**Background**

We make automation equipment and sell it by catalogue to laboratories, technical colleges and small assembly shops. They ask for a six-axis robot arm that stands on a bench or stand and tends machines, sorts parts and handles samples. It runs from our present controller, a separate box.

**Goals**

- Payload 7 kg with the tool within 45° of straight down, 6 kg in any other attitude; load centre up to 100 mm beyond the tool face.
- Arm size 770 mm, from shoulder pivot to wrist centre.
- Repeatability 0.05 mm.
- At least 150°/s on the three arm axes and 250°/s on the three wrist axes.
- Base turn at least ±150°, forearm roll at least ±170°.
- On the forearm: switched air for two double-acting grippers, one unswitched air line and eight signal wires, with no line outside the arm up to there.
- After 12 months switched off it still knows its position.

**Constraints**

- 500 a year. A premium product: precision and life come before cost.
- At most 45 kg, so that two people can lift it.
- The stand has a top 225 mm square and four M10 threads on a 160 mm square.
- Tool face to ISO 9409-1-31.5-4-M5.
- The controller gives 200 V three-phase, 1,000 W, through one 61-pole MIL-DTL-26482 connector, shell 24. Air is 4.9 bar.
- Dry indoor use, IP40.
- If power fails, the arm holds its load. A full-speed run into the end of base, shoulder or elbow travel may spoil only cheap, renewable parts.
- Parts renewed in normal service come out with the arm on its stand.
- We turn, mill, grind, weld, cut and fold sheet, print, paint and assemble. Foundries, forges, plastics and rubber moulders, extruders, gear cutters, platers, heat treaters and electronics firms supply us.

# The design

**What full reach asks of each axis**

I start with the lengths. An upper arm of 365 mm and a forearm of 405 mm make 770. The forearm's roll axis lies 90 mm above the elbow axis, so the arm can nearly fold. Stretched, shoulder to wrist centre is 365 + √(405² + 90²) = 780 mm.

The worst static load at the shoulder is 7 kg with the tool leaning 45°. The tool face is 80 mm from the wrist centre and the load centre 100 mm further, so the load hangs 780 + 180 × sin 45° = 907 mm out: 62 N m. I estimate the links beyond the shoulder at 17.8 kg with their centre 0.4 m out, which adds 70 N m. J2 must hold about 132 N m. At the elbow the same sum gives 37 N m for the load and some 21 N m for the links, so 58 N m. J5 and J4 are worst with 6 kg held level: 6 × 9.81 × 0.18 = 10.6 N m, about 11 with the wrist's own weight. J1 carries no weight, only inertia. I estimate 15 kg m² with the rotor, so 175°/s in 0.2 s takes 230 N m.

**Backlash settles the gears**

At 855 mm from the base axis, one arc minute of play is 0.25 mm, five times the repeatability allowed. A planetary gear of that class is out. Strain wave gears have practically no play, and they are short, so every axis gets one.

J1 and J2 share a size 32 set at 120:1, rated 178 N m. J2 needs 132 / (120 × 0.8) = 1.38 N m from its motor. A 400 W motor gives 1.27, so J2 takes 600 W with 1.91 N m, and J1 takes the 400 W. J3 has a size 25 set at 120:1 and a 200 W motor, good for 62 N m. That is my narrowest margin. A 400 W motor would raise that to the gear's own 67 N m, but it is 28 mm longer and would stand out of the elbow drum, so the 200 W motor stays for now and J3 goes first on the heat test. If it fails, the drum must grow for the 400 W.

**One cartridge for three joints**

The upper arm stands on one side of the robot. An arm with two cheeks would share the load between two bearings, but it needs a second bearing at each joint and shuts in the elbow. One crossed roller bearing per joint is enough. Even J2's whole peak torque, 333 N m, tilting J1's bearing on its 85 mm roller circle, counts as 2 × 333 / 0.085 = 7.8 kN on a bearing rated 27.7 kN.

So each big joint is a cartridge built on the bench: turned 42CrMo4 housing, gear, bearing, seals, and the motor on an aluminium plate. Steel keeps the seats true beside steel races. The link goes on with eight screws. At J1 and J2, M8 at 27 N m gives 8 × 17 kN × 0.15 × 29 mm = 590 N m by friction, against 333 peak. At J3, M6 gives about 250 against 167.

**A wrist without motors in it**

The three wrist axes meet in one point, which keeps the load's lever short. A 50 W motor with brake and encoder is 86 mm long, more than the whole 80 mm from wrist centre to tool face, so the J5 and J6 motors lie across the forearm, one above the other. Each drives a 20:28 belt down one side. J5's belt turns a short size 17 set at 80:1, good for 14 N m. J6's belt turns a shaft on the bend axis, then mitre gears and a size 14 set at 50:1. Its 5.4 N m hold 7 kg up to 78 mm off the tool axis. The price is that bending the wrist also turns J6 slightly, and the controller must correct for it.

J4 is a hollow unit, 50:1 and 16 N m, with its 100 W motor beside it on a 2:1 belt, because the wires for the wrist have to pass through the middle.

**Wires past four moving joints**

Hollow gears throughout would give the wires a straight path, but every big motor would then need a belt and a place beside its axis. I keep the motors on axis and let a flat harness roll in loops round the gear housings at J1 and J2. At J3 the loop rolls up and down a nylon duct inside the upper arm. Only at J4 does the harness twist, in a 16 mm bore. That bore limits the unswitched air line to 4 mm tube. The harness is loose wires, thin screened pairs and air tubes, and the wires are threaded before their plugs go on. It bends well but costs assembly time.

Each motor has an absolute encoder. Two lithium cells behind a small door keep them alive; each has its own diode, so one holds while the other is changed.

**Ends of travel that can be thrown away**

At J2 and J3 a wear-steel nose meets acetal buffers 3° past the working range. The nose meets them over 7 and 5 mm of their thickness, so peak torque presses them with 333 / 0.069 / (12 × 7) = 57 MPa and 167 / 0.0555 / (9 × 5) = 67 MPa, below acetal's 90 or so in compression. At J1 a lug on the turret meets a sleeved steel pin. Its Ø12 neck sees 2.8 kN × 20 mm / 170 mm³ = 330 MPa at peak torque. In a full-speed crash it bends, and is then drawn out of its through hole and replaced.

**Links and covers at 500 a year**

The links are hollow, with undercuts that fixed steel die cores can't leave, and milling them from solid would turn most of the block into chips. So I cast pedestal, turret, upper arm, elbow, fork and wrist in sand, in A356. That asks for walls of about 5 mm, 1.2° draft and 2 mm of stock on machined faces. The covers are ABS mouldings with 2.5 mm walls; thermoformed sheet would give no screw bosses inside. Hubs, shafts and rings are turned, flat pieces are laser cut, and the duct is printed in nylon.

The pedestal column is 198 mm across and houses the J1 motor. Its foot measures 202 mm at the widest. J2's peak torque alone pulls two of its bolts with 333 / (2 × 0.16) = 1 kN each.

Assembly runs outward: J1 cartridge, turret, J2 cartridge, upper arm, elbow with J3, J4, fork, wrist, wrist motors. The harness is fed through each link as it goes on, and covers close last. A plug-in coupling under the elbow hood parts the harness so the endless J4 belt can come off. Further forward under the hood a boss takes an M8 lifting eye.

**Held against the brief**

- Payload: met statically at J2, 132 of 178 N m, J4, 11 of 16, and J5, 11 of 14. Not shown at J3: 58 of 62 N m leaves 4, and 21 of the 58 are estimated, so the forearm's weight and centre must be summed part by part before release. Continuous duty to be tested.
- Arm size: met, 365 + 405 = 770 mm; 780 mm stretched.
- Repeatability: to be tested.
- Speed: met by the gearing, 175, 200 and 200°/s for the arm, 300, 300 and 480°/s for the wrist. The fastest motor is J6's while J5 bends too, at 480 / 6 × 50 × 1.4 + 300 / 6 × 1.4 = 5,670 rpm of its 6,000. With full load at full reach, to be tested: lifting at these speeds takes 58 × 3.5 / 0.8 = 250 W from J3's 200 W motor and 11 × 5.2 / 0.8 = 72 W from J5's 50 W motor, which they can give only for a moment, so their effective torque over a working cycle must be worked out before release.
- Turn and roll: met, ±170° and ±190°.
- Air and signals: met, with three double valves, one direct line and ten wires, all inside.
- Position memory: met by calculation, 4.8 Ah / 0.3 mA = 16,000 h, or 22 months.
- Mass: met, under 45 kg. The design figure is 36 kg; my sum of the parts is 38.5 kg, so the first arm goes on the scales.
- Stand, tool face and controller connector: met, with a 202 mm foot on the 225 mm top, four Ø12 holes on 160 mm for the M10 bolts, four M5 on 31.5 mm, and 61 contacts in shell 24.
- Power: lifting with J2 and J3 at full speed and reach takes (132 + 58) × 3.5 / 0.8 = 830 W. Acceleration peaks go higher: if J1 speeds up meanwhile, it takes up to 230 × 3.05 / 0.8 = 880 W more, and 1,710 W in all is over the controller's 1,000 W. So the controller has to lengthen the ramps and lower the speeds when axes move together, though not below the brief's, so that the sum stays within 1,000 W with J5's lift and the motors' own losses added. At the brief's speeds J2 and J3 lift with (132 + 58) × 2.62 / 0.8 = 620 W and J5 with 11 × 4.36 / 0.8 = 60 W, which leaves 320 W for the ramps and the losses. The setting is still to be made, and tried before release, and what it costs in cycle time is to be tested.
- IP40: the seams at J1, J2 and J3 are 0.8 mm, under the 1 mm probe; J4 and J5 have wider gaps with sealed bearings behind them; to be tested.
- Holding without power: met. The J2 brake holds 2 × 120 = 240 N m against 132, J3's 156 against 58, J4's 32 and J5's 36 against 11.
- Crash: to be tested. I expect forces of 6 to 11 kN. The cast lugs, gears and link screws must first be calculated for them, as only buffers and stop pin may spoil.
- Service: met for belts, cells, buffers and stop pin, which lie behind covers or a door or in a through hole. Not shown for the harness, threaded link by link: a way to renew it on the stand has to be found. Gears are a workshop job.
- Life: not shown. Gear and bearing hours are to be worked out, and the harness needs a flexing test, before release.
- Cost: not costed.

design.py (build123d, millimetres) builds the pieces and their assembly, and ends with product, the parts list, where each made piece names the folder of its shop programs. Its other words: bodies: what moves as one, the first standing still; joins: how the copies of a body hold; joints: a tree, each at 0 in the pose drawn; couples: gears, screws, belts and cables; cables: drawn only; order: each copy with the way it comes from, and how far; show: about six seconds of the product at work; stands: false if it is held, hung or bolted down; mounted: what a wall, door or bench holds; yearly: how many are made in a year; spec: the ratings, loads, sizes and flows of such a product; drives: what moves each axis; tools: tool points with their payload; tolerances: datums, sizes and fits that matter, by piece. Part 1 of 5:

FILE: design.py
"""Six-axis robot arm, 7 kg, 770 mm: cast links, moulded covers, AC servo motors and strain wave gears."""

import math
from collections import defaultdict, namedtuple
from functools import cache
from types import SimpleNamespace as Sizes

from build123d import *


# ---------------------------------------------------------------- axes
SHOULDER_AHEAD, SHOULDER_HIGH = 75, 335
ARM_LONG, ELBOW_RISE, FOREARM_LONG, FLANGE_OUT = 365, 90, 405, 80
POSE = {"J1": 0, "J2": -31, "J3": 121, "J4": 0, "J5": 45, "J6": 0}
RANGE = {"J1": (-170, 170), "J2": (-100, 135), "J3": (-119, 166), "J4": (-190, 190), "J5": (-120, 120), "J6": (-360, 360)}
# Rated and peak N m after the gearing, degrees a second. Rated is the gear's rating, or motor x ratio x about 0.8 (warm and slow) if that is less.
RATINGS = {"J1": (125, 333, 175), "J2": (178, 333, 200), "J3": (62, 167, 200), "J4": (16, 34, 300), "J5": (14, 29, 300), "J6": (5.4, 18, 480)}

# ---------------------------------------------------------------- shop sizes
WIDE_FIT, FIT, SLIP = 0.06, 0.03, 0.01  # play of a gear housing's registers, of a spigot and of a small hub, taken off the shaft
PRESS, BOND = 0.02, 0.02  # a pressed seat is this much under size; one for retaining compound this much over
GRIP = 0.01  # k5: the seat of an inner ring is this much over size
SPRING_HOLE = 0.02  # over size, within the H12 that a spring pin asks
SEAM = 0.8  # between two links: it keeps a 1 mm wire out
LEAD = 0.5  # lead-in chamfer
EDGE_BREAK = 0.4  # on the cut edges of the links that a hand meets
STOCK = 2  # on cast faces that are machined
CAST_WALL, COVER_WALL = 5, 2.5
COVER_ROUND, BOSS_ROUND = COVER_WALL / 2, {3: 0.7, 4: 1}  # inside the mouldings: between two walls, and at the root of a boss by its screw
DRAFT = math.tan(math.radians(1.2))
PITCH = {3: 0.5, 4: 0.7, 5: 0.8, 6: 1, 8: 1.25, 20: 1}
CLEAR = {3: 3.4, 4: 4.5, 5: 5.5, 6: 6.6, 8: 9}
CAP_HEAD = {3: (5.5, 2.5), 4: (7, 3), 5: (8.5, 4), 6: (10, 5), 8: (13, 6)}  # ISO 4762: head, key
BUTTON_HEAD = {3: (5.7, 2), 4: (7.6, 2.5), 5: (9.5, 3)}  # ISO 7380: head, key
WASHER = {4: (4.3, 9, 0.8), 5: (5.3, 10, 1), 6: (6.4, 12, 1.6), 8: (8.4, 16, 1.6)}  # ISO 7089
KEYWAY = {2: (1.2, 1), 4: (2.5, 1.8), 5: (3, 2.3)}  # DIN 6885: depth in the shaft and in the hub

# ---------------------------------------------------------------- pedestal
FOOT = Sizes(side=200, thick=21, corner=20, pitch=160, hole=12, spot=26, spot_z=18, pin=6, pin_at=(88, 60), relief=100, relief_z=2.5, blend=6)
COLUMN = Sizes(r=99, flare_from=160, top_r=108, top=200, wall=6, deck=176, deck_thick=12, deck_d=196)
SUMP = Sizes(open=150, recess=172, deep=7, pcd=161, plate=1.5)
PANEL = Sizes(wide=134, high=112, z=81, y=112, corner=10, open=(110, 96), plate=3)
PANEL_SCREWS = [(u, v) for u in (-61, 61) for v in (-44, 0, 44)]
MAIN_SOCKET = Sizes(at=(-9, -22), d=38, flange=44.5, screws=[(u, v) for u in (-17.5, 17.5) for v in (-17.5, 17.5)], behind=14, pitch=3.3)  # MIL-DTL-26482 shell 24
USER_SOCKET = Sizes(at=(-39, 29), m=20, behind=8, forearm_y=160)
AIR_INLETS, AIR_INLET_M = [(-44.5, -17), (-44.5, -35)], 10
EARTH_BAR = Sizes(at=(-19, 5), long=67, wide=7, high=9, foot=3.5, ways=10, pitch=5, wire_z=3.5, studs=[(-29.5, 0), (29.5, 0)])
BATTERY = Sizes(at=(35, -13), wide=35, long=56, screws=[(0, -18), (0, 18)], cell=(14.3, 50.3), cell_x=9, cell_z=8.65, rib=3)
DOOR = Sizes(wide=41, long=76, screws=[(0, -33), (0, 33)])
BOARD = Sizes(long=74, wide=30, thick=1.6, at=(14, 31), holes=[(-33, 0), (33, 0)], standoff=8, header_pitch=7, header_y=7, plug_pitch=2)
BOARD_HEADERS = {name: (k - 3.5) * BOARD.header_pitch for k, name in enumerate(("supply", *RANGE, "cells"))}
J1_STOP = Sizes(r=119, seat=185, top=209, foot=(20, 40), wall=14, flat=0.5, neck=12, sleeve=(12, 16, 10))

# ---------------------------------------------------------------- turret
SKIRT_Z = COLUMN.top + SEAM
# height, half width, front, back, fullness
TURRET_ROWS = [(199, 108, -108, 108, 2), (238, 108, -108, 108, 2), (250, 104, -107, 105, 2), (260, 93, -107, 98, 2.1), (272, 79, -107, 89, 2.4),
               (300, 70, -106, 70, 2.8), (335, 67, -104, 47, 2.8), (365, 61, -100, 18, 2.8), (388, 54, -96, -20, 2.8), (398, 48, -92, -52, 2.8)]
DRUM = Sizes(cap_x=-94, cap_r=69, r=71.5, flare_x=58, face=71, flange_r=83, ring=17, cap_pcd=124, cap_turn=90)
FLOOR = Sizes(under=245, top=261, hub=19, skirt_r=102, slot_at=(-69, 14), slot=(36, 50), pad=243)
HATCH = Sizes(out=60, wide=88, long=147, middle=-44.5, corner=16, frame=8, open=(73, 120), screws=[(u, v) for u in (-24, 24) for v in (-110.5, 21.5)])
LUG = Sizes(wide=16, out=122, top=240)
OVAL = Sizes(long=46, wide=26, thick=2, pitch=26, turret_x=-115, turret_z=226, hood_y=-112)
CAP_HIGH = 6

# ---------------------------------------------------------------- upper arm: z runs from J2 to J3
ROOT = Sizes(face=DRUM.face + SEAM, r=84, outer_r=80, boss=92, wall=10, pocket=76, taper=22)
HEAD = Sizes(face=62.8, r=68.5, outer_r=65, boss=66, wall=8, pocket=54, taper=30)
ARM_FACE, ARM_KNEE, ARM_SLOPES, ARM_BACK = 160, 205, (-2.5, 12.5), 7  # the outer face peaks at the knee
# along, half width, inner face, half width of the inner flat, top of the chamfer
ARM_ROWS = [(0, 82, 78, 68, 92), (60, 76, 81, 53, 116), (120, 69, 85, 41, 124), (180, 65, 88, 36, 125), (240, 65, 84, 40, 121), (300, 66, 74, 48, 107), (365, 67, 68, 56, 80)]
ARM_LAND, ARM_BLEND = (202, 236), 8
ARM_PADDING = 2  # more stock on the upper cover's seat: the riser feeds the J3 end through it
ARM_THROAT = Sizes(x=78, bevel=14, span=30)  # cores out the corner behind the root's blend
ARM_POST = Sizes(spots=[(-50, 222), (50, 222)], d=13, top=170)
ARM_RIB = Sizes(x=86, r=5, ends=(116, 148), run_out=6)  # a short round rib on the inner face
LOWER_LID = Sizes(r=77, end=200, half=58, window=(0, 142), size=(56, 92), clamp=(24, 118), screws=[(0, -69), (-68, 8), (68, 8), (-52, 110), (52, 110), (-44, 188), (44, 188)])
UPPER_LID = Sizes(r=63, end=130, half=59, window=(0, 92), size=(64, 52), clamp=(-14, 70), screws=[(-46, -30), (46, -30), (-44, 117), (44, 117)])
LID_RIM, LID_HIGH, LID_BEVEL = 3, 10, 9
# End stops: the nose of a pinned steel ring runs in a track of the arm, and meets an acetal buffer on either side of a cast lug.
# In degrees: slot, the harness slot from the arm's length with the joint at zero; at, the nose from the slot; nose and buffer, their spans; slide, a buffer's way out of its seat.
J2_STOP = Sizes(joint="J2", way=-1, slot=-135, at=157.5, nose=20, buffer=21, slide=16, r=69, track=18, buffer_wide=12, thick=8, pin=6, bore=160, zero_z=71, well=6)
J3_STOP = Sizes(joint="J3", way=1, slot=-45, at=22.5, nose=14, buffer=13, slide=30, r=55.5, track=14, buffer_wide=9, thick=6, pin=5, bore=126, zero_z=60, well=30)
BUFFER_ROOF, BUFFER_PORT = 3, Sizes(r=68.5, wide=14, start=12, span=24)  # the wall under a buffer's screw; the ports under the lower cover that the J2 buffers come out by
RING_ROOM = (1.5, 14)  # the groove for the ring: its play outside, and its width

# ---------------------------------------------------------------- elbow: origin on J3, the forearm points to -y
BARREL = Sizes(cap_x=-86, cap_r=62, r=63.5, flare_x=36, face=HEAD.face - SEAM, flange_r=68, ring=17, cap_pcd=110, cap_turn=-90)
BOX = Sizes(half=55, back_half=47, front=-174, back=52, rim=66, top=141, chin=39, keel_half=47, round=18, crest=-95)
HOOD_BACK = [(-10, 127), (34, 100)]  # on the hood's ridge line
HOOD_LIP = Sizes(thick=1.5, foot=0.3, lean=3.5)  # inside the hood's mouth; the mould's halves shut along its leaning edge
WEDGE_FOOT, WEDGE_ROUND = (-52, -17), 7
HOOD_SCREWS, PORTAL_SCREWS = [(-27, 36), (27, 36)], [(-25, -163), (25, -163)]
NOSE_PLATE = Sizes(thick=20, spigot=85, well=9.5, screws=[(u, v) for u in (-38, 38) for v in (-35, 35)])
J4_SEAT, J4_WALL, J4_SPIGOT = -160, 8, 30
GUSSET = Sizes(inner=45, low=47, top=105, toe=-98, round=15)  # under the hood, one on each side ties the portal to the flank; it sinks below the rim at its toe
# Under the hood, a boss takes a DIN 580 eyebolt. With the joints as in POSE it stands plumb over the centre of mass, so the robot hangs level.
EYE = Sizes(at=(23, -141), m=8, boss=22, deep=14)
COUPLING = Sizes(at=(21, -32), size=(18, 34), long=20, screw_z=-15, relief=26)
J4_MOTOR_LEAN, J4_PAD_Z, J4_PAD_SCREWS = 26, 32, [(14, -83), (28, -83)]
J4_PAD_SIZE = Sizes(long=32, wide=16, corner=4, thick=13.5, web=6, round=3)  # it stands on a web, so that it freezes with the wall

# ---------------------------------------------------------------- forearm: origin at the wrist centre
FORK = Sizes(long=207, half=44, tip_r=46, back_half=51, gap=36, throat=72, wall=4, back_wall=8, seat=42, pocket=85, flat=37.5, port=52)
FORK_SCREWS = [(-41.5, 0), (62, -43), (62, 43), (200, -45.5), (200, 45.5)]
J4_DATUM = Sizes(pin=(5, 14), at=(-26, -46.5), deep=5, notch=(35, 6), notch_x=-15, floor=-42.5)  # a gauge on the nose plate's chin meets this pin with J4 at zero
CLIP_HOLE = Sizes(at=(31, 188), m=4, deep=6, boss=(12, 24), floor=-39)  # under the fork, for a clip that holds the user's hoses
SIDE_RIM, SIDE_HIGH, SIDE_BEVEL, BUMP_HIGH, BUMP_R, BUMP_RAMP = 3.5, 13, 13, 18.5, 23, 45
WRIST_MOTOR_Z, WRIST_MOTOR_X = 21, 34
WRIST_BRACKET = Sizes(long=80, wide=43, middle=2, thick=6, play=3, slots=[(-31, -12), (-31, 12), (35, 12)])
SERVICE_Z, OUTLET_THREAD, OUTLET_LONG = 49.5, 6, 12
AIR_OUTLETS = [(x, y) for y in (168, 179, 190) for x in (-24, 24)] + [(0, 182)]
VALVES = Sizes(y=179, floor=-44, screws=[(-18, 0), (18, 0)], high=22, port_x=15, supply=(7, -4), socket=(-4, -4))

# ---------------------------------------------------------------- wrist
KNUCKLE = Sizes(r=43.5, half=35, nose=65, nose_end=52)
J6_RING = Sizes(d=66, body=50.2, pcd=58, count=12, top=63.5, pilot=46, cover=67.5, boss=51, boss_top=74)
TOOL = Sizes(d=40, shoulder=30, recess=20, recess_deep=6, pcd=31.5, m=5, deep=8, pin=5, pin_deep=7)  # ISO 9409-1-31.5-4-M5

# ---------------------------------------------------------------- drives
# Strain wave cup sets: z = 0 is the seat of the circular spline, and the cup reaches to z = cup.
SET32 = Sizes(size=32, ratio=120, od=110, w=14, pcd=100, n=12, m=5, pitch_d=81.28, cup=24, boss=52, boss_t=7, bore=26, boss_pcd=40, boss_n=8, boss_m=8, hub=25, hub_z=(-20.2, 0), shaft=14, key=5, washer=3)
SET25 = Sizes(size=25, ratio=120, od=85, w=10, pcd=75, n=16, m=4, pitch_d=63.5, cup=22, boss=40, boss_t=5.5, bore=20, boss_pcd=30, boss_n=8, boss_m=6, hub=25, hub_z=(-16.2, 0), shaft=11, key=4, washer=3)
SET17 = Sizes(size=17, ratio=80, od=60, w=5, pcd=54, n=8, m=3, pitch_d=43.18, cup=7.5, boss=27.2, boss_t=2.5, bore=10, boss_pcd=19.5, boss_n=8, boss_m=4, hub=11.5, hub_z=(-5, 4), shaft=6, key=0)
SET14 = Sizes(size=14, ratio=50, od=50, w=6, pcd=44, n=6, m=3, pitch_d=35.56, cup=18.5, boss=23, boss_t=3, bore=11, boss_pcd=17, boss_n=6, boss_m=4, hub=13, hub_z=(-6, 4), shaft=6, key=0, washer=1.5, room=38.5)
OLDHAM = Sizes(d=34, ring=3.5, dog=(6, 1.5), float=0.2)  # the cams of sizes 25 and 32 float on their hubs, and centre themselves in the cup
# Gear cartridges round them: J1 and J2 share the large one.
LARGE = Sizes(name="Large", set=SET32, bearing=(70, 100, 13), bearing_z=28, shoulder=90, seal=(80, 95, 8), face=55, body=118, flange=140, seat=-11, flange_t=7, mount_pcd=129, ring_pcd=109, ring_m=4,
              out_pcd=58, out_m=8, pilot=40, lip=(14, 22, 4), o_ring=88, key_long=16, stop=J2_STOP, slot_r=79, clamp_r=57)
MEDIUM = Sizes(name="Medium", set=SET25, bearing=(50, 80, 13), bearing_z=25, shoulder=68, seal=(60, 75, 8), face=52, body=96, flange=114, seat=10, flange_t=6, mount_pcd=105, ring_pcd=88, ring_m=3,
               out_pcd=41, out_m=6, pilot=28, lip=(11, 22, 7), o_ring=66, key_long=10, stop=J3_STOP, slot_r=62, clamp_r=50.2)
O_RING, O_RING_ROOM = 1.5, 1.15  # cord and the depth of its recess: 23 % squeeze
SEAL_RING = Sizes(spigot=2, flange=7, lip=3)
SPLINE_PIN = (4.5, 18)  # spring pins fill the four holes of the J3 spline that lie under the motor's corners
RING_SCREWS, DOG_SCREWS, DOG_PINS = (0, 60, 120), (30, 90, 150), (-15, 15)  # degrees from the nose; spring pins take up the stray of their holes
RING_GAP, RETAINER_GAP = 0.2, 0.1  # under seal ring and J6 retainer, so that they clamp the narrowest bearing; liquid gasket fills them
SHIM_ROOM, NIP = 0.2, 0.03  # an inner ring's seat is longer than the ring; its shim is chosen NIP thicker than the measured gap
ROLL_FLOAT, IDLER_SHIM = 0.5, 0.3  # the J4 bearing floats on its shaft; the shim is chosen to take out the wrist's end play
DOWEL, SPLINE_DOWEL, DOG_PIN_LONG, DOG_SEAT, OVERRUN = (4, 10), (3, 12), 26, 10, 3
GUARD_T, STOP_PLAY, LINER_T, SLOT_SPAN = 1, 1, 6, 33  # STOP_PLAY: between the arm and what stands still in it
# Servo motors: square, pilot, bolt circle, lengths of case, brake and encoder, magnets, gear cartridge.
MOTOR600 = Sizes(watts=600, side=60, pilot=50, pcd=70, case=88, brake=32, encoder=24, rotor=32, cartridge=LARGE)
MOTOR400 = Sizes(watts=400, side=60, pilot=50, pcd=70, case=78, brake=32, encoder=24, rotor=32, cartridge=LARGE)
MOTOR200 = Sizes(watts=200, side=60, pilot=50, pcd=70, case=54, brake=30, encoder=22, rotor=32, cartridge=MEDIUM)
MOTOR100 = Sizes(watts=100, side=40, pilot=30, pcd=46, case=56, brake=26, encoder=18, rotor=20, cartridge=None)
MOTOR50 = Sizes(watts=50, side=40, pilot=30, pcd=46, case=43, brake=25, encoder=18, rotor=20, cartridge=None)
MOTOR_FLANGE, SHAFT_LONG, SMALL_SHAFT, SMALL_SHAFT_LONG, SOCKET_HIGH, PLUG_HIGH = 7, 30, 8, 25, 5, 9
ROLL_UNIT = Sizes(ratio=50, od=84, flange_t=7, pcd=74, body=64, depth=28.5, out_z=20, in_z=-35.5, bore=19, shaft=24, out_d=54, out_pcd=40, in_d=32, in_pcd=25.5)
ROLL_BEARING, BEND_BEARING, IDLE_BEARING, TOOL_BEARING = (50, 65, 7), (65, 80, 7), (40, 52, 7), (25, 41, 8)
B688, B686, MR105, TOOL_SEAL = (8, 16, 5), (6, 13, 5), (5, 10, 4), (40, 47, 4)
J5_SEAT, J6_SEAT, J6_BEARING_Z, ROLL_BEARING_Z = 31.5, 38.5, 59, 25
J5_BEARING_Z, J5_WALL, PINION_CORE = KNUCKLE.half - BEND_BEARING[2], 8, 29  # the J5 gear has a closed grease room, clear of the J6 bore
TRUNNION = Sizes(pilot=70, flange=84, flange_t=2, pcd=77, angles=(45, 90, 135, -135, -90, -45))
INPUT_CAP = Sizes(pilot=45, start=38, seat=42, flange=62)
IDLER = Sizes(seat=33, spigot=24, pcd=31, heads=39, keeper_pcd=62, keeper_t=2)
CARRIER = Sizes(body=20, flange=49.6, back=20.5, seat=30.2, room=26.5)
GUARD_TUBE = Sizes(d=18, wall=1, long=100, nose=6)
BELT_PITCH, BELT_WIDE, BELT_LAND, BELT_BACK = 3, 6, 0.38, 0.85  # HTD 3M
BELT_TOOTH, GROOVE = Sizes(high=1.2, r=0.85), Sizes(deep=1.28, r=0.91, tip=0.3)  # HTD 3M
PULLEY_TEETH, WRIST_PULLEY_TEETH, ROLL_PULLEY_TEETH, WRIST_BELT_TEETH, ROLL_BELT_TEETH = 20, 28, 40, 105, 57
PULLEY = Sizes(boss=10.5, land=0.3, neck=12.5, boss_t=1.5, rim=2, flange_t=2, hub_t=5, face=7, x=43, recess=3, washer=(3.2, 12, 1))
MITRE = Sizes(module=1, teeth=20, face=4.3, front=8, shoulder=12, back=20, hub=16, bore=6, pin_z=16)
MOTOR_KEY, WRIST_KEY, CROSS_PIN, GENERATOR_PIN_LONG = (2, 16), (2, 6), 2, 10  # each pulley has a key, each hub inside the wrist a spring pin
END_PLATE, ROLL_BRACKET_T, ROLL_BRACKET_PLAY = Sizes(d=28, thick=2.5, screws=[(0, -9.75), (0, 9.75)]), 5, 5
CLAMP = Sizes(wide=24, leg=47, foot=20, thick=1.5, screw=11, across={5: [0], 3: [-7.5, 7.5]}, tie=28)  # its foot takes one M5 or two M3
PLUG, SIGNAL_PLUG, TIE = (18, 20), (12, 12), Sizes(wide=3.6, thick=1)
J1_LOOP = Sizes(r=84, low=181.5, high=236, nose=-15)
J2_LOOP = Sizes(r=67, low=7.5, high=44.5, nose=-25, outlet=75)  # nose: where it stands with J2 fully forward
J3_LOOP = Sizes(x=129, r=18, nose=105, wrap_z=31.5, tie=13.5)  # nose: where it stands with J3 fully bent
SERVICE_LOOP = Sizes(r=64, low=59, high=101, start=112, nose=170)
J1_GUIDE = Sizes(r=71.3, high=42, wall=2, shelf_r=99, shelf=(-135, 10), gate=18, tab=10)
DUCT = Sizes(y=-22, room=(26, 51), wall=2, ends=(86, 234), screws=[(-38, 140), (-38, 176)])
TERMINAL_END = (0, -14, 2.1)  # where the wire leaves a ring terminal
LANE, ROW = 4.6, 5.2  # pitch of the cables across the harness and through it

# ================================================================ frames
X, Y, Z = Vector(1, 0, 0), Vector(0, 1, 0), Vector(0, 0, 1)


def polar(r, degrees):
    return r * math.cos(math.radians(degrees)), r * math.sin(math.radians(degrees))


def ring_of(pcd, count, start=None):
    """Places on a bolt circle; they straddle the axes unless a start angle is given."""
    return [polar(pcd / 2, (180 / count if start is None else start) + 360 * k / count) for k in range(count)]


def flipped(plane, z=0):
    """The plane at height z, looking the other way."""
    return Plane(plane.origin + plane.z_dir * z, plane.x_dir, -plane.z_dir)


def pitch_radius(teeth):
    return teeth * BELT_PITCH / (2 * math.pi)


def belt_centres(belt, small, large):
    r1, r2, centres = pitch_radius(small), pitch_radius(large), belt * BELT_PITCH / 2
    for _ in range(20):
        a = math.asin((r1 - r2) / centres)
        centres = (belt * BELT_PITCH - r1 * (math.pi + 2 * a) - r2 * (math.pi - 2 * a)) / (2 * math.cos(a))
    return centres


def arm_face_x(along):
    return ARM_FACE - (along - ARM_KNEE) * math.tan(math.radians(ARM_SLOPES[along > ARM_KNEE]))


CENTRE = [(0, 0)]
ARM = Pos(0, -SHOULDER_AHEAD, SHOULDER_HIGH) * Rot(POSE["J2"], 0, 0)
ELBOW = ARM * Pos(0, 0, ARM_LONG) * Rot(POSE["J3"] - 90, 0, 0)
FOREARM = ELBOW * Pos(0, -FOREARM_LONG, ELBOW_RISE)
WRIST = FOREARM * Rot(POSE["J5"], 0, 0)

# In the pedestal and the turret. A cartridge's x points to its harness slot.
J1_GEAR = Plane((0, 0, COLUMN.deck - LARGE.seat), Y, Z)
J2_GEAR = Plane((DRUM.face - LARGE.seat, -SHOULDER_AHEAD, SHOULDER_HIGH), Y - Z, X)
DRUM_AXIS = Plane((0, -SHOULDER_AHEAD, SHOULDER_HIGH), Y, X)
PANEL_FACE = Plane((0, PANEL.y, PANEL.z), -X, Y)
HATCH_FACE = Plane(DRUM_AXIS.origin, -X, Y + Z).offset(HATCH.out)
OVAL_FACE = Plane((OVAL.turret_x, 0, OVAL.turret_z), -Y, -X)
SHOULDER_CAP_FACE = Plane(DRUM_AXIS.origin + X * DRUM.cap_x, -Y, -X)
DECK_CLAMP = Plane((-8, 76, COLUMN.deck), -X, Z)
FLOOR_CLAMP = Plane((20, 80, FLOOR.pad), -X, -Z)
STOP_SCREW = Plane((0, J1_STOP.r + J1_STOP.foot[0] / 2 + J1_STOP.wall, J1_STOP.seat - J1_STOP.foot[1] / 2), X, Y)
# In the upper arm. A lid's y runs from its round end to its square end.
J2_HUB = Plane((DRUM.face - LARGE.seat, 0, 0), Z, X)
J3_HUB = Plane((BARREL.face - MEDIUM.seat, 0, ARM_LONG), Z, X)
LOWER_FACE = Plane((arm_face_x(0), 0, 0), Y, X.rotate(Axis.Y, -ARM_SLOPES[0]))
UPPER_FACE = Plane((arm_face_x(ARM_LONG), 0, ARM_LONG), -Y, X.rotate(Axis.Y, -ARM_SLOPES[1]))
ARM_HUBS, ARM_LIDS = [(ROOT, LARGE, J2_HUB), (HEAD, MEDIUM, J3_HUB)], [(LOWER_FACE, LOWER_LID), (UPPER_FACE, UPPER_LID)]
ARM_CLAMPS = [Plane(face.from_local_coords(lid.clamp), foot, face.z_dir) for (face, lid), foot in zip(ARM_LIDS, (LOWER_FACE.x_dir, -UPPER_FACE.y_dir))]
# In the elbow.
J3_GEAR = Plane((BARREL.face - MEDIUM.seat, 0, 0), Z - Y, X)
ELBOW_CAP_FACE = Plane(X * BARREL.cap_x, -Y, -X)
J4_GEAR = Plane((0, J4_SEAT, ELBOW_RISE), X, -Y)
PORTAL_FACE = J4_GEAR.offset(J4_SEAT - BOX.front)
COUPLING_SEAT = Plane((*COUPLING.at, BOX.rim), X, Z)
RELIEF_SEAT = Plane(COUPLING_SEAT.origin - Y * COUPLING.relief, X, Z)
ROLL_CENTRES = belt_centres(ROLL_BELT_TEETH, PULLEY_TEETH, ROLL_PULLEY_TEETH)
J4_MOTOR = Plane(J4_GEAR.from_local_coords((*polar(ROLL_CENTRES, -90 - J4_MOTOR_LEAN), ROLL_UNIT.in_z - 20)), X, -Y)
# In the forearm and the wrist. The right side is the left side turned half round about J4.
LEFT, RIGHT = Plane((0, 0, 0), Y, X), Plane((0, 0, 0), Y, -X)
WRIST_CENTRES = belt_centres(WRIST_BELT_TEETH, PULLEY_TEETH, WRIST_PULLEY_TEETH)
WRIST_BELT_LEAN = math.degrees(math.asin(WRIST_MOTOR_Z / WRIST_CENTRES))
WRIST_MOTOR_AT, WRIST_PULLEY_TURN = polar(WRIST_CENTRES, WRIST_BELT_LEAN), WRIST_BELT_LEAN + 180 / WRIST_PULLEY_TEETH
FORK_BACK = Plane((0, FORK.long, 0), X, Y)
J4_DATUM_SEAT = Plane((J4_DATUM.at[0], FORK.long - J4_DATUM.notch[1], J4_DATUM.at[1]), X, Y)
J5_GEAR = flipped(LEFT, J5_SEAT)
NOSE = Plane((0, 0, 0), X, -Y)
J6_GEAR = NOSE.offset(J6_SEAT)

# ================================================================ features
# A machined round feature. kind: tap, drill, ream, spot (flat drill), plunge (end mill), pocket (milled) or bore (H7).
# The plane lies on its mouth and looks out of the metal; above: how far metal may stand over that plane.
Cut = namedtuple("Cut", "name kind plane spots d depth through above", defaults=(False, 0))
# A turned piece along z: where it starts, (diameter, up to z) outside and inside, its holes, flats (x, from z, to z) and keyways (z, shaft, width, length).
Round = namedtuple("Round", "start outside inside cuts flats keyways", defaults=((), (), (), ()))


def lathe(points, plane=Plane.XY, mode=Mode.ADD, rounds=()):
    """Revolves an outline of (radius, height) about the plane's z. rounds: (corner, radius)."""
    with BuildSketch(Plane(plane.origin, plane.x_dir, -plane.y_dir)) as outline:
        Polygon(*points, align=None)
        for corner, radius in rounds:
            fillet(outline.vertices().sort_by_distance((*points[corner], 0))[0], radius)
    revolve(outline.sketch, Axis(plane.origin, plane.z_dir), mode=mode)


def prism(sketch, plane, low, high, mode=Mode.ADD):
    extrude(plane.offset(low) * sketch, high - low, dir=plane.z_dir, mode=mode)


def posts(plane, spots, d, low, high, mode=Mode.ADD, top_d=None):
    """Cylinders, or cones if top_d is given, that stand on a plane."""
    up = (Align.CENTER, Align.CENTER, Align.MIN)
    with Locations(*[plane.location * Pos(u, v, low) for u, v in spots]):
        if top_d:
            Cone(d / 2, top_d / 2, high - low, align=up, mode=mode)
        else:
            Cylinder(d / 2, high - low, align=up, mode=mode)


def oblong(wide, high, corner=0, at=(0, 0)):
    with BuildSketch() as sketch:
        with Locations(at):
            RectangleRounded(wide, high, corner) if corner else Rectangle(wide, high)
    return sketch.sketch


def shape_of(points, corner=0):
    with BuildSketch() as sketch:
        Polygon(*points, align=None)
        if corner:
            fillet(sketch.vertices(), corner)
    return sketch.sketch


def disc(d):
    with BuildSketch() as sketch:
        Circle(d / 2)
    return sketch.sketch


def sector(r, start, end):
    with BuildSketch() as sketch:
        with BuildLine():
            Polyline(polar(r, start), (0, 0), polar(r, end))
            CenterArc((0, 0), r, start, end - start)
        make_face()
    return sketch.sketch


def hexagon(across):
    with BuildSketch() as sketch:
        RegularPolygon(across / 2, 6, major_radius=False)
    return sketch.sketch


def above(z):
    return Plane.XY.offset(z)


def below(z):
    return flipped(Plane.XY, z)


def tap_drill(m):
    return round(m - PITCH[m] + 0.01, 1)


def ream_drill(d):
    return round(d - (0.2 if d <= 13 else 0.5), 1)


def cut_outline(cut):
    """Half the section of one hole."""
    r, top, floor = cut.d / 2, cut.above + 0.01, -cut.depth - 0.5 * cut.through
    if cut.kind in ("tap", "ream") and not cut.through:
        core, end = (tap_drill(cut.d) / 2, floor - 2 * PITCH[cut.d]) if cut.kind == "tap" else (ream_drill(cut.d) / 2, floor - 0.6)
        return [(0, top), (r, top), (r, floor), (core, floor), (core, end), (0, end - core * math.tan(math.radians(20)))]
    if cut.kind == "bore":
        return [(0, top), (r + LEAD + top, top), (r, -LEAD), (r, floor), (0, floor)]
    return [(0, top), (r, top), (r, floor), (0, floor)]


def cutter(cut):
    with BuildPart() as tool:
        lathe(cut_outline(cut))
    return tool.part


def machine(cuts):
    """Takes the holes out of the part that is being built, all that lie one way together."""
    ways = defaultdict(list)
    for cut in cuts:
        tool = cutter(cut)
        ways[tuple(round(c, 3) for c in cut.plane.z_dir)] += [cut.plane.location * Pos(u, v) * tool for u, v in cut.spots]
    for tools in ways.values():
        add(tools, mode=Mode.SUBTRACT)


def turned_outline(shape):
    """Half the section of a turned piece, with every outside corner chamfered."""
    def stairs(steps):
        starts = [shape.start] + [z for _, z in steps]
        return [(d / 2, z) for (d, end), start in zip(steps, starts) for z in (start, end)]

    corners = [Vector(p) for p in stairs(shape.outside) + stairs(shape.inside or [(0, shape.outside[-1][1])])[::-1]]
    outline = []
    for before, here, after in zip(corners[-1:] + corners, corners, corners[1:] + corners[:1]):
        a, b = here - before, after - here
        size = min(LEAD, round(0.3 * min(a.length, b.length), 1))
        outline += [here - a.normalized() * size, here + b.normalized() * size] if a.cross(b).Z > 0 and here.X > 0 and size else [here]
    outline = [(p.X, p.Y) for p in outline]
    return [p for k, p in enumerate(outline) if outline[k - 1][0] or p[0] or outline[(k + 1) % len(outline)][0]]


def make_key(shaft, wide, long):
    """DIN 6885 A, lying in a shaft along z."""
    with BuildSketch() as outline:
        SlotOverall(long, wide, rotation=90)
    with BuildPart() as key:
        floor = shaft / 2 - KEYWAY[wide][0]
        prism(outline.sketch, Plane.YZ, floor, floor + wide)
    return key.part


def hub_keyway(shaft, wide):
    return oblong(2 * KEYWAY[wide][1], wide, 0, (shaft / 2, 0))


def make_turned(shape):
    with BuildPart() as piece:
        lathe(turned_outline(shape))
        for x, low, high in shape.flats:
            prism(oblong(40, 200, 0, (x + 20, 0)), Plane.XY, low, high, Mode.SUBTRACT)
        for z, *key in shape.keyways:
            add(Pos(0, 0, z) * make_key(*key), mode=Mode.SUBTRACT)
        machine(shape.cuts)
    return piece.part


def eased(rows, count):
    """Rows at even steps on curves that pass through the given ones and never overshoot them."""
    steps = [math.dist(a, b) for a, b in zip(rows, rows[1:])]
    rates = [[(v - u) / h for u, v in zip(a, b)] for a, b, h in zip(rows, rows[1:], steps)]
    slopes = [rates[0], *([2 * p * q / (p + q) if p * q > 0 else 0 for p, q in zip(a, b)] for a, b in zip(rates, rates[1:])), rates[-1]]
    out = []
    for i in range(count):
        s, k = i * sum(steps) / (count - 1), 0
        while k < len(steps) - 1 and s > steps[k]:
            s, k = s - steps[k], k + 1
        t, h = s / steps[k], steps[k]
        out.append([(1 + 2 * t) * (1 - t) ** 2 * a + t * (1 - t) ** 2 * h * p + t * t * (3 - 2 * t) * b + t * t * (t - 1) * h * q
                    for a, b, p, q in zip(rows[k], rows[k + 1], slopes[k], slopes[k + 1])])
    return out


def blended(first, second, radius, where=lambda middle: True):
    """Two bodies joined, with a fillet along their seam."""
    with BuildPart() as both:
        add(first)
        add(second)
        skins = first.shell(), second.shell()
        fillet([e for e in both.edges() if where(e @ 0.5) and all(s.distance_to(e @ 0.43) < 0.01 for s in skins)], radius)
    return both.part


# ---------------------------------------------------------------- what every main joint asks of its castings
def mount_spots(c):
    """Ten of twelve places: the two beside the harness slot stay empty."""
    return ring_of(c.mount_pcd, 12)[1:-1]


def mount_cuts(c, gear, wall, through=False):
    seat = gear.offset(c.seat)
    return [Cut("gear housing bore", "bore", seat, CENTRE, c.body, wall, True), Cut("gear housing screws", "tap", seat, mount_spots(c), c.set.m, 12 if through else 11.5, through)]


def hub_cuts(c, hub, wall):
    face = flipped(hub, c.face)
    return [Cut("hub pilot", "bore", face, CENTRE, c.pilot, wall, True), Cut("hub screws", "drill", face, ring_of(c.out_pcd, 8), CLEAR[c.out_m], wall, True),
            Cut("hub dowel", "ream", face, [(c.out_pcd / 2, 0)], DOWEL[0] + BOND, wall, True)]


def harness_slot(c):
    with BuildSketch() as slot:
        add(sector(c.slot_r, -SLOT_SPAN, SLOT_SPAN))
        fillet(slot.vertices().group_by(Axis.X)[1], 4)
    return slot.sketch


def bearing_top(c):
    return c.bearing_z + c.bearing[2]


def ring_top(c):
    return bearing_top(c) + SEAL_RING.spigot + SEAL_RING.flange


def seal_top(c):
    return bearing_top(c) + SEAL_RING.lip + c.seal[2]


def lug_top(c):
    return ring_top(c) + GUARD_T + STOP_PLAY


def lug_angles(stop):
    """The middle of the arm's lug, and how far from it the buffers' free ends lie."""
    low, high = RANGE[stop.joint]
    return stop.slot + stop.at + stop.way * (low + high) / 2 + 180, 180 - (high - low + stop.nose) / 2 - OVERRUN


def buffer_seats(stop):
    """For each buffer, the angle of its screw and the way that it points."""
    middle, free = lug_angles(stop)
    return [(middle + way * (free - stop.buffer), way) for way in (1, -1)]


def buffer_screws(stop):
    return [polar(stop.r, seat) for seat, _ in buffer_seats(stop)]


def buffer_screw_z(c):
    return lug_top(c) + c.stop.thick + BUFFER_ROOF


def port_lines():
    return [CenterArc((0, 0), BUFFER_PORT.r, seat + way * BUFFER_PORT.start, way * BUFFER_PORT.span, mode=Mode.PRIVATE) for seat, way in buffer_seats(J2_STOP)]


def track_line(stop):
    """The middle of the nose's track, from one buffer's seat round to the other's."""
    middle, free = lug_angles(stop)
    return CenterArc((0, 0), stop.r, middle + free - stop.buffer, 360 - 2 * (free - stop.buffer), mode=Mode.PRIVATE)


def stop_track(c):
    """Room for the dog's ring and for the sweep of its nose."""
    line = track_line(c.stop)
    with BuildSketch() as track:
        SlotArc(line, c.stop.track)
        Circle(c.body / 2 + RING_ROOM[0])
        Circle(c.body / 2 + RING_ROOM[0] - RING_ROOM[1], mode=Mode.SUBTRACT)
    return track.sketch


def cap_spots(drum):
    return ring_of(drum.cap_pcd, 3, drum.cap_turn)


def drum_room(drum, axis, cap_face, c, gear):
    """The cored inside of a motor drum, with the cap's bosses, the gear seat and the harness slot."""
    ring_x, bore = drum.face - drum.ring, c.body / 2 - STOCK
    with BuildPart() as room:
        lathe([(0, drum.cap_x - 12), (drum.cap_r - CAST_WALL, drum.cap_x - 12), (drum.r - CAST_WALL, 0), (drum.r - CAST_WALL, ring_x), (bore, ring_x), (bore, drum.face + 12), (0, drum.face + 12)],
              axis, rounds=[(3, 3)])
        posts(cap_face, ring_of(drum.cap_pcd + 5, 3, drum.cap_turn), 14, -14, 20, Mode.SUBTRACT)  # the motor plate passes between them
        prism(harness_slot(c), gear.offset(c.seat), -drum.ring - 4, 8)
    return room.part


OVAL_SCREWS = [(-OVAL.pitch / 2, 0), (OVAL.pitch / 2, 0)]


# ================================================================ pedestal
@cache
def pedestal_skin():
    half, top = FOOT.side / 2, COLUMN.top + STOCK
    with BuildPart() as column:
        lathe([(0, 0), (COLUMN.r, 0), (COLUMN.r, COLUMN.flare_from), (COLUMN.top_r, COLUMN.top - 6), (COLUMN.top_r, top), (0, top)], rounds=[(2, 90), (3, 12)])
    with BuildPart() as box:
        grow = 2 * 60 * DRAFT
        loft([PANEL_FACE.offset(-58) * oblong(PANEL.wide + grow, PANEL.high + grow, PANEL.corner), PANEL_FACE.offset(STOCK) * oblong(PANEL.wide, PANEL.high, PANEL.corner)])
    with BuildPart() as foot:
        fall = half * DRAFT
        loft([Plane.XZ.offset(y) * oblong(2 * w, h + STOCK, 0, (0, (h - STOCK) / 2)) for y, w, h in ((0, half + 1, FOOT.thick), (half, half + 1 - fall, FOOT.thick - fall))])
        fillet([e for e in foot.faces().sort_by(Axis.Y)[0].edges() if abs(e.center().X) > 1], FOOT.corner)
        fillet([e for e in foot.faces().sort_by(Axis.Z)[-1].edges() if e.center().Y < -1], 2.5)
        mirror(about=Plane.XZ)
    with BuildPart() as blend:
        lathe([(0, 12), (COLUMN.r + 15, 12), (COLUMN.r + 15, FOOT.thick - 5), (COLUMN.r + 0.7, FOOT.thick + 1), (COLUMN.r - 1, FOOT.thick + 15), (0, FOOT.thick + 15)], rounds=[(3, FOOT.blend)])
        prism(shape_of([(s * x, s * y) for s in (-1, 1) for x, y in ((half + 0.8 - fall, 0.2 - half), (half + 0.8, 0), (half + 0.8 - fall, half - 0.2))]), Plane.XY, 0, 50, Mode.INTERSECT)
    with BuildPart() as skin:
        add(blended(column.part, box.part, 3))
        add(foot.part)
        add(blend.part)
        wide, high = J1_STOP.foot[0] + 2 * J1_STOP.wall, J1_STOP.foot[1]
        loft([Plane.XZ.offset(-y) * oblong(w, h, 5, (0, STOP_SCREW.origin.Z)) for y, w, h in ((88, wide + 14, high + 2), (STOP_SCREW.origin.Y, wide - 4, high))])  # boss of the J1 stop
    return skin.part


@cache
def pedestal_room():
    r, under, deck, bore = COLUMN.r - COLUMN.wall, COLUMN.deck - COLUMN.deck_thick, COLUMN.deck + STOCK, LARGE.body / 2 - STOCK
    with BuildPart() as room:
        lathe([(0, -12), (SUMP.open / 2, -12), (SUMP.open / 2, 16), (r, 16), (r, under), (bore, under), (bore, deck), (COLUMN.deck_d / 2 + 0.5, deck),
               (FLOOR.skirt_r, COLUMN.top - 5), (FLOOR.skirt_r, COLUMN.top + 12), (0, COLUMN.top + 12)], rounds=[(3, 4), (4, 5), (7, 2)])
        prism(oblong(*PANEL.open, 4), PANEL_FACE, -60, 12)
        prism(oblong(36, 46, 4, (7, 70)), Plane.XY, under - 8, deck + 2)
        posts(Plane.XY, FOOT_HOLES, FOOT.spot - 1, FOOT.spot_z, FOOT.thick + FOOT.blend, top_d=FOOT.spot + 1)  # the bolts' seats lie under the flare and are cored
    return room.part


FOOT_HOLES = ring_of(FOOT.pitch * math.sqrt(2), 4)
PEDESTAL_CUTS = [
    Cut("bottom plate recess", "pocket", flipped(Plane.XY), CENTRE, SUMP.recess, SUMP.deep),
    Cut("bottom plate screws", "tap", flipped(Plane.XY, SUMP.deep), ring_of(SUMP.pcd, 4), 4, 9, True),
    Cut("floor bolts", "drill", flipped(Plane.XY), FOOT_HOLES, FOOT.hole, FOOT.thick, True),
    Cut("locating pins", "ream", flipped(Plane.XY), [(s * FOOT.pin_at[0], -FOOT.pin_at[1]) for s in (-1, 1)], FOOT.pin, FOOT.thick, True),
    Cut("deck", "pocket", above(COLUMN.deck + STOCK), CENTRE, COLUMN.deck_d, STOCK, above=2),
    *mount_cuts(LARGE, J1_GEAR, COLUMN.deck_thick, True),
    Cut("harness clamp screw", "tap", DECK_CLAMP, [(CLAMP.screw, 0)], 5, COLUMN.deck_thick + 0.5, True),
    Cut("stop bolt", "ream", above(J1_STOP.seat), [(0, J1_STOP.r)], J1_STOP.foot[0], J1_STOP.foot[1] + 0.5, True, 2),
    Cut("stop bolt's set screw", "tap", STOP_SCREW, CENTRE, 6, J1_STOP.wall + 0.5, True),
    Cut("connector plate screws", "tap", PANEL_FACE, PANEL_SCREWS, 4, 8),
]


def make_pedestal():
    with BuildPart() as pedestal:
        add(pedestal_skin())
        add(pedestal_room(), mode=Mode.SUBTRACT)
        prism(oblong(300, 300), Plane.XY, -5, 0, Mode.SUBTRACT)
        prism(oblong(300, 300), Plane.XY, COLUMN.top, COLUMN.top + 5, Mode.SUBTRACT)
        prism(oblong(PANEL.wide + 10, PANEL.high + 10), PANEL_FACE, 0, 5, Mode.SUBTRACT)
        for size in ((300, FOOT.relief), (FOOT.relief, 300)):
            prism(oblong(*size), Plane.XY, -1, FOOT.relief_z, Mode.SUBTRACT)
        machine(PEDESTAL_CUTS)
    return pedestal.part


# The drive's peak torque stresses its neck to 330 MPa. In a run at full speed and load the neck bends, at 10 kN over 6 mm, while the foot presses its boss with 90 MPa.
# The foot slides in a through hole and a set screw on its flat holds it, so a bent bolt is lifted out and renewed
STOP_BOLT = Round(-J1_STOP.foot[1], [(J1_STOP.foot[0] - FIT, 0), (J1_STOP.neck, J1_STOP.top - J1_STOP.seat)],
                  flats=[(J1_STOP.foot[0] / 2 - J1_STOP.flat, -J1_STOP.foot[1] / 2 - 4, -J1_STOP.foot[1] / 2 + 4)])


def make_stop_bolt():
    return make_turned(STOP_BOLT)


# ================================================================ turret
def turret_section(z, half, front, back, full):
    points = []
    for k in range(24):
        c, s = polar(1, 90 + 15 * k)
        r = (abs(c) ** full + abs(s) ** full) ** (-1 / full)
        points.append((half * r * c, (front + back) / 2 + (back - front) / 2 * r * s, z))
    return Face(Wire([Edge.make_spline([Vector(p) for p in points], periodic=True, parameters=list(range(25)))]))


@cache
def turret_body(wall=0):
    """Skirt, neck and back of the turret, or the same a wall further in."""
    rows = []
    for k, (z, half, front, back, full) in enumerate(TURRET_ROWS):
        a, b = TURRET_ROWS[max(k - 1, 0)], TURRET_ROWS[min(k + 1, len(TURRET_ROWS) - 1)]
        side, rear = (wall * math.hypot(1, (b[i] - a[i]) / (b[0] - a[0])) for i in (1, 3))
        rows.append((z, half - side, front + wall, back - rear, full))
    rows[-1] = (rows[-1][0] - wall, *rows[-1][1:])
    with BuildPart() as body:
        loft([turret_section(*row) for row in eased(rows, 22)])
    return body.part


def hatch_outline(inset=0):
    return oblong(HATCH.wide - 2 * inset, HATCH.long - 2 * inset, HATCH.corner - inset, (0, HATCH.middle))


def oval_outline(grow=0):
    with BuildSketch() as oval:
        with BuildLine():
            u, v = OVAL.long / 2 + grow, OVAL.wide / 2 + grow
            for s in (-1, 1):
                ThreePointArc((-u, s * (v - 5)), (0, s * v), (u, s * (v - 5)))
                Line((s * u, 5 - v), (s * u, v - 5))
        make_face()
        fillet(oval.vertices(), 8 + grow)
    return oval.sketch


@cache
def turret_form():
    with BuildPart() as drum:
        lathe([(0, DRUM.cap_x - STOCK), (DRUM.cap_r, DRUM.cap_x - STOCK), (2 * DRUM.r - DRUM.cap_r, STOCK - DRUM.cap_x), (0, STOCK - DRUM.cap_x)], Plane(DRUM_AXIS.origin, -Y, X))
    return blended(turret_body(), drum.part, 8)


@cache
def turret_skin():
    face = DRUM.face + STOCK
    with BuildPart() as oval:
        loft([OVAL_FACE.offset(-14) * oval_outline(2.5), OVAL_FACE.offset(STOCK) * oval_outline(0.5)])
    with BuildPart() as skin:
        add(blended(turret_form(), oval.part, 4))
        posts(DRUM_AXIS, CENTRE, 2 * ROOT.r + 5, DRUM.face - 0.5, 130, Mode.SUBTRACT)
        lathe([(0, DRUM.flare_x - 2), (DRUM.r, DRUM.flare_x - 2), (DRUM.r + 4, DRUM.face - 8), (DRUM.flange_r, DRUM.face - 6), (DRUM.flange_r, face), (0, face)], DRUM_AXIS, rounds=[(2, 6), (3, 2)])
        loft([Plane.XY.offset(z) * shape_of([(-w - 3, -100), (-w, -out), (0, -out - 0.3), (w, -out), (w + 3, -100)]) for z, w, out in
              ((SKIRT_Z - STOCK, LUG.wide / 2, LUG.out), (SKIRT_Z + 9, LUG.wide / 2, LUG.out), (LUG.top + 3, 3, COLUMN.top_r - 2))], ruled=True)
    return skin.part


@cache
def turret_room():
    hub_z, middle, slot = J1_GEAR.origin.Z + LARGE.face - STOCK, (FLOOR.under + FLOOR.top) / 2, oblong(*FLOOR.slot, 6, FLOOR.slot_at)
    with BuildPart() as under:
        lathe([(0, SKIRT_Z - 12), (FLOOR.skirt_r, SKIRT_Z - 12), (FLOOR.skirt_r, FLOOR.under), (ROOT.boss / 2 + 1, FLOOR.under), (ROOT.boss / 2, hub_z),
               (LARGE.pilot / 2 - STOCK, hub_z), (LARGE.pilot / 2 - STOCK, FLOOR.top + 4), (0, FLOOR.top + 4)], rounds=[(2, 6), (3, 3)])
        posts(FLOOR_CLAMP, CENTRE, 20, -5, STOCK, Mode.SUBTRACT)
        prism(slot, Plane.XY, FLOOR.under - 2, middle + 2)
    with BuildSketch() as floor:
        Rectangle(300, 300)
        add(slot, mode=Mode.SUBTRACT)
    with BuildPart() as room:
        add(turret_body(CAST_WALL))
        prism(oblong(300, 300), Plane.XY, 150, middle, Mode.SUBTRACT)
        prism(floor.sketch, Plane.XY, middle - 1, FLOOR.top, Mode.SUBTRACT)
        posts(DRUM_AXIS, CENTRE, 2 * DRUM.r, DRUM.face - DRUM.ring + 0.5, 130, Mode.SUBTRACT)
        posts(DRUM_AXIS, CENTRE, 2 * (ROOT.r + CAST_WALL) + 5, DRUM.face - 6, 130, Mode.SUBTRACT)
        add(drum_room(DRUM, DRUM_AXIS, SHOULDER_CAP_FACE, LARGE, J2_GEAR))
        prism(hatch_outline(-CAST_WALL), HATCH_FACE, -HATCH.frame, 60, Mode.SUBTRACT)
        prism(oblong(*HATCH.open, 8, (0, HATCH.middle)), HATCH_FACE, -HATCH.frame - 6, 10)
        prism(hatch_outline(-0.8), HATCH_FACE, 1.5, 40)
        posts(J1_GEAR.offset(LARGE.face), CENTRE, ROOT.boss, 0, FLOOR.hub + STOCK, Mode.SUBTRACT)
        add(under.part)
    return room.part


TURRET_CUTS = [
    *hub_cuts(LARGE, J1_GEAR, FLOOR.hub + STOCK),
    Cut("harness pad", "spot", FLOOR_CLAMP.offset(STOCK), CENTRE, 24, STOCK),
    Cut("harness tongue screw", "tap", FLOOR_CLAMP, CENTRE, 4, 8),
    Cut("hub screw seats", "spot", J1_GEAR.offset(LARGE.face + FLOOR.hub + STOCK), ring_of(LARGE.out_pcd, 8), WASHER[LARGE.out_m][1] + 1, STOCK),
    Cut("J1 zero pin", "ream", flipped(J1_GEAR, FLOOR.under - J1_GEAR.origin.Z), [polar(LARGE.ring_pcd / 2, -J2_STOP.at - DOG_PINS[1])], J2_STOP.pin, FLOOR.top - FLOOR.under, True, 1),  # over a hole of the seal ring
    *mount_cuts(LARGE, J2_GEAR, DRUM.ring),
    Cut("cap screws", "tap", SHOULDER_CAP_FACE, cap_spots(DRUM), 4, 8),
    Cut("oval plate screws", "tap", OVAL_FACE, OVAL_SCREWS, 4, 7.5),
    Cut("cover screws", "tap", HATCH_FACE, HATCH.screws, 4, HATCH.frame, True),
]


def make_turret():
    with BuildPart() as turret:
        add(turret_skin())
        add(turret_room(), mode=Mode.SUBTRACT)
        prism(oblong(300, 300), Plane.XY, SKIRT_Z - 10, SKIRT_Z, Mode.SUBTRACT)
        posts(J1_GEAR, CENTRE, ROOT.boss + 6, LARGE.face - 5, LARGE.face, Mode.SUBTRACT)
        posts(DRUM_AXIS, CENTRE, 2 * DRUM.flange_r + 2, DRUM.face, DRUM.face + 5, Mode.SUBTRACT)
        posts(SHOULDER_CAP_FACE, CENTRE, 2 * DRUM.cap_r + 4, 0, 5, Mode.SUBTRACT)
        prism(oval_outline(4), OVAL_FACE, 0, 5, Mode.SUBTRACT)
        prism(hatch_outline(-0.5), HATCH_FACE, 0, 5, Mode.SUBTRACT)
        machine(TURRET_CUTS)
    return turret.part

# ================================================================ upper arm
def arm_section(along, half, inner, flat, chamfer_top, wall):
    """Six-sided: a crowned inner flat, two broad chamfers, flanks that lean in a little toward the outer face."""
    half, inner, flat, chamfer_top = half - wall, inner + wall, flat - 0.5 * wall, chamfer_top + 0.35 * wall
    side = [(inner, flat), (chamfer_top, half), (ARM_FACE + 12, half - 4.5)]
    with BuildSketch(Plane.XY.offset(along)) as section:
        with BuildLine():
            Polyline(*side, *[(x, -y) for x, y in side[::-1]])
            ThreePointArc((inner, -flat), (inner - 1.5, 0), (inner, flat))
        make_face()
        fillet([v for v in section.vertices() if v.X < ARM_FACE], 9 - wall)
    return section.sketch


def arm_beam(wall=0):
    with BuildPart() as beam:
        loft([arm_section(*row, wall) for row in ARM_ROWS])
    return beam.part


def arm_hub(hub, along, wall=0):
    outer = arm_face_x(along) + (0 if hub is ROOT else 6)
    with BuildPart() as boss:
        start = hub.face - (12 if wall else STOCK)
        lathe([(0, start), (hub.r - wall, start), (hub.r - wall, outer - hub.taper), (hub.outer_r - wall - 1.5, outer + 13), (0, outer + 13)],
              Plane((0, 0, along), -Z if hub is ROOT else Z, X), rounds=[(2, 150)])
    return boss.part


def arm_side_view(out, land=0):
    """What the outer face leaves of the arm, seen from the front; out moves that face outward."""
    a, b = ARM_LAND
    knee = [(a, 0), (a + 4, land), (b - 4, land), (b, 0), (b + 2, 0), (b + 6, ARM_PADDING), (460, ARM_PADDING)] if land else [(ARM_KNEE, 0), (460, 0)]
    return shape_of([(0, -100), *[(arm_face_x(along) + out + more, along) for along, more in [(-100, 0), *knee]], (0, 460)])


@cache
def arm_skin():
    with BuildPart() as skin:
        add(blended(arm_beam(), arm_hub(ROOT, 0), ARM_BLEND, lambda middle: middle.X < ARM_FACE - 10 and middle.Z > 5))
        add(arm_hub(HEAD, ARM_LONG))
        prism(arm_side_view(STOCK, 3), Plane.XZ, -100, 100, Mode.INTERSECT)
        posts(Plane.YZ, ARM_POST.spots, ARM_POST.d + 2, ARM_FACE - 4, ARM_POST.top, top_d=ARM_POST.d)
        low, high = ARM_RIB.ends
        lathe([(0, low), (ARM_RIB.r, low + ARM_RIB.run_out), (ARM_RIB.r, high - ARM_RIB.run_out), (0, high)], Plane(X * ARM_RIB.x, X, Z), rounds=[(1, ARM_RIB.r), (2, ARM_RIB.r)])
    return skin.part


@cache
def arm_room():
    r, t = J2_STOP.bore / 2 - STOCK - 1, ARM_THROAT
    with BuildPart() as throat:
        posts(Plane.YZ, CENTRE, 2 * r, t.x, t.x + t.bevel, top_d=2 * (r + t.bevel))
        prism(sector(2 * r, 90 - t.span, 90 + t.span), Plane.YZ, 0, ARM_FACE, Mode.INTERSECT)
    with BuildPart() as room:
        add(arm_beam(CAST_WALL))
        add(arm_hub(ROOT, 0, ROOT.r - J2_STOP.bore / 2 + STOCK))
        add(throat.part)
        add(arm_hub(HEAD, ARM_LONG, CAST_WALL))
        prism(arm_side_view(-ARM_BACK), Plane.XZ, -100, 100, Mode.INTERSECT)
        for hub, c, plane in ARM_HUBS:
            middle, free = lug_angles(c.stop)
            posts(plane, CENTRE, hub.boss, c.face - STOCK, c.face + 40, Mode.SUBTRACT)
            lug = sector(c.stop.r + c.stop.track / 2 + 3, middle - free, middle + free)
            prism(lug, plane, lug_top(c) + c.stop.thick + 1, c.face + 40, Mode.SUBTRACT)
            prism(pierced(lug, (c.body - 1, CENTRE)), plane, lug_top(c) - STOCK, c.face + 40, Mode.SUBTRACT)
            posts(plane, CENTRE, c.pilot - 2 * STOCK, 0, c.face + 20)
            posts(plane, CENTRE, hub.pocket - 2 * STOCK, c.face + hub.wall + STOCK, c.face + 36)
        for face, lid in ARM_LIDS:
            prism(oblong(*lid.size, 8, lid.window), face, -ARM_BACK - 3, 12)
    return room.part


def zero_cuts(stop, hub):
    """A pin through this hole finds the hole in the dog's nose with the joint at zero"""
    spot = [polar(stop.r, stop.slot + stop.at)]
    return [Cut("zero pin seat", "spot", hub.offset(stop.zero_z + 4.5), spot, stop.pin + 2, 4.5, above=ARM_PADDING), Cut("zero pin", "ream", hub.offset(stop.zero_z), spot, stop.pin, ARM_BACK, True)]


def buffer_cuts(c, hub):
    seat, spots = hub.offset(buffer_screw_z(c)), buffer_screws(c.stop)
    return [Cut("buffer screw wells", "spot", seat.offset(c.stop.well), spots, 7, c.stop.well, above=ARM_PADDING), Cut("buffer screws", "drill", seat, spots, CLEAR[3], BUFFER_ROOF, True)]


ARM_CUTS = [
    *hub_cuts(LARGE, J2_HUB, ROOT.wall + STOCK),
    *hub_cuts(MEDIUM, J3_HUB, HEAD.wall + STOCK),
    *[Cut(f"{c.stop.joint} harness room", "pocket", flipped(plane, hub.face - plane.origin.X), CENTRE, c.stop.bore, plane.origin.X + lug_top(c) - hub.face) for hub, c, plane in ARM_HUBS],
    Cut("J2 screw pocket", "pocket", J2_HUB.offset(LARGE.face + ROOT.wall + 8), CENTRE, ROOT.pocket, 8),
    Cut("J3 screw pocket", "pocket", J3_HUB.offset(MEDIUM.face + HEAD.wall + 21), CENTRE, HEAD.pocket, 21, above=ARM_PADDING),
    *zero_cuts(J2_STOP, J2_HUB),
    *zero_cuts(J3_STOP, J3_HUB),
    *buffer_cuts(LARGE, J2_HUB),
    *buffer_cuts(MEDIUM, J3_HUB),
    Cut("duct screws", "drill", LOWER_FACE, DUCT.screws, CLEAR[4], ARM_BACK, True),
    Cut("hose posts", "tap", Plane.YZ.offset(ARM_POST.top), ARM_POST.spots, 5, 9),
    Cut("cover screw in the lug", "tap", LOWER_FACE, LOWER_LID.screws[:1], 4, ARM_BACK),
    Cut("cover screws", "tap", LOWER_FACE, LOWER_LID.screws[1:], 4, ARM_BACK, True),
    Cut("cover screws", "tap", UPPER_FACE, UPPER_LID.screws, 4, ARM_BACK, True),
    Cut("harness clamp screw", "tap", ARM_CLAMPS[0], [(CLAMP.screw, 0)], 5, ARM_BACK, True),
    Cut("harness clamp screws", "tap", ARM_CLAMPS[1], [(CLAMP.screw, v) for v in CLAMP.across[3]], 3, 7.5),
]
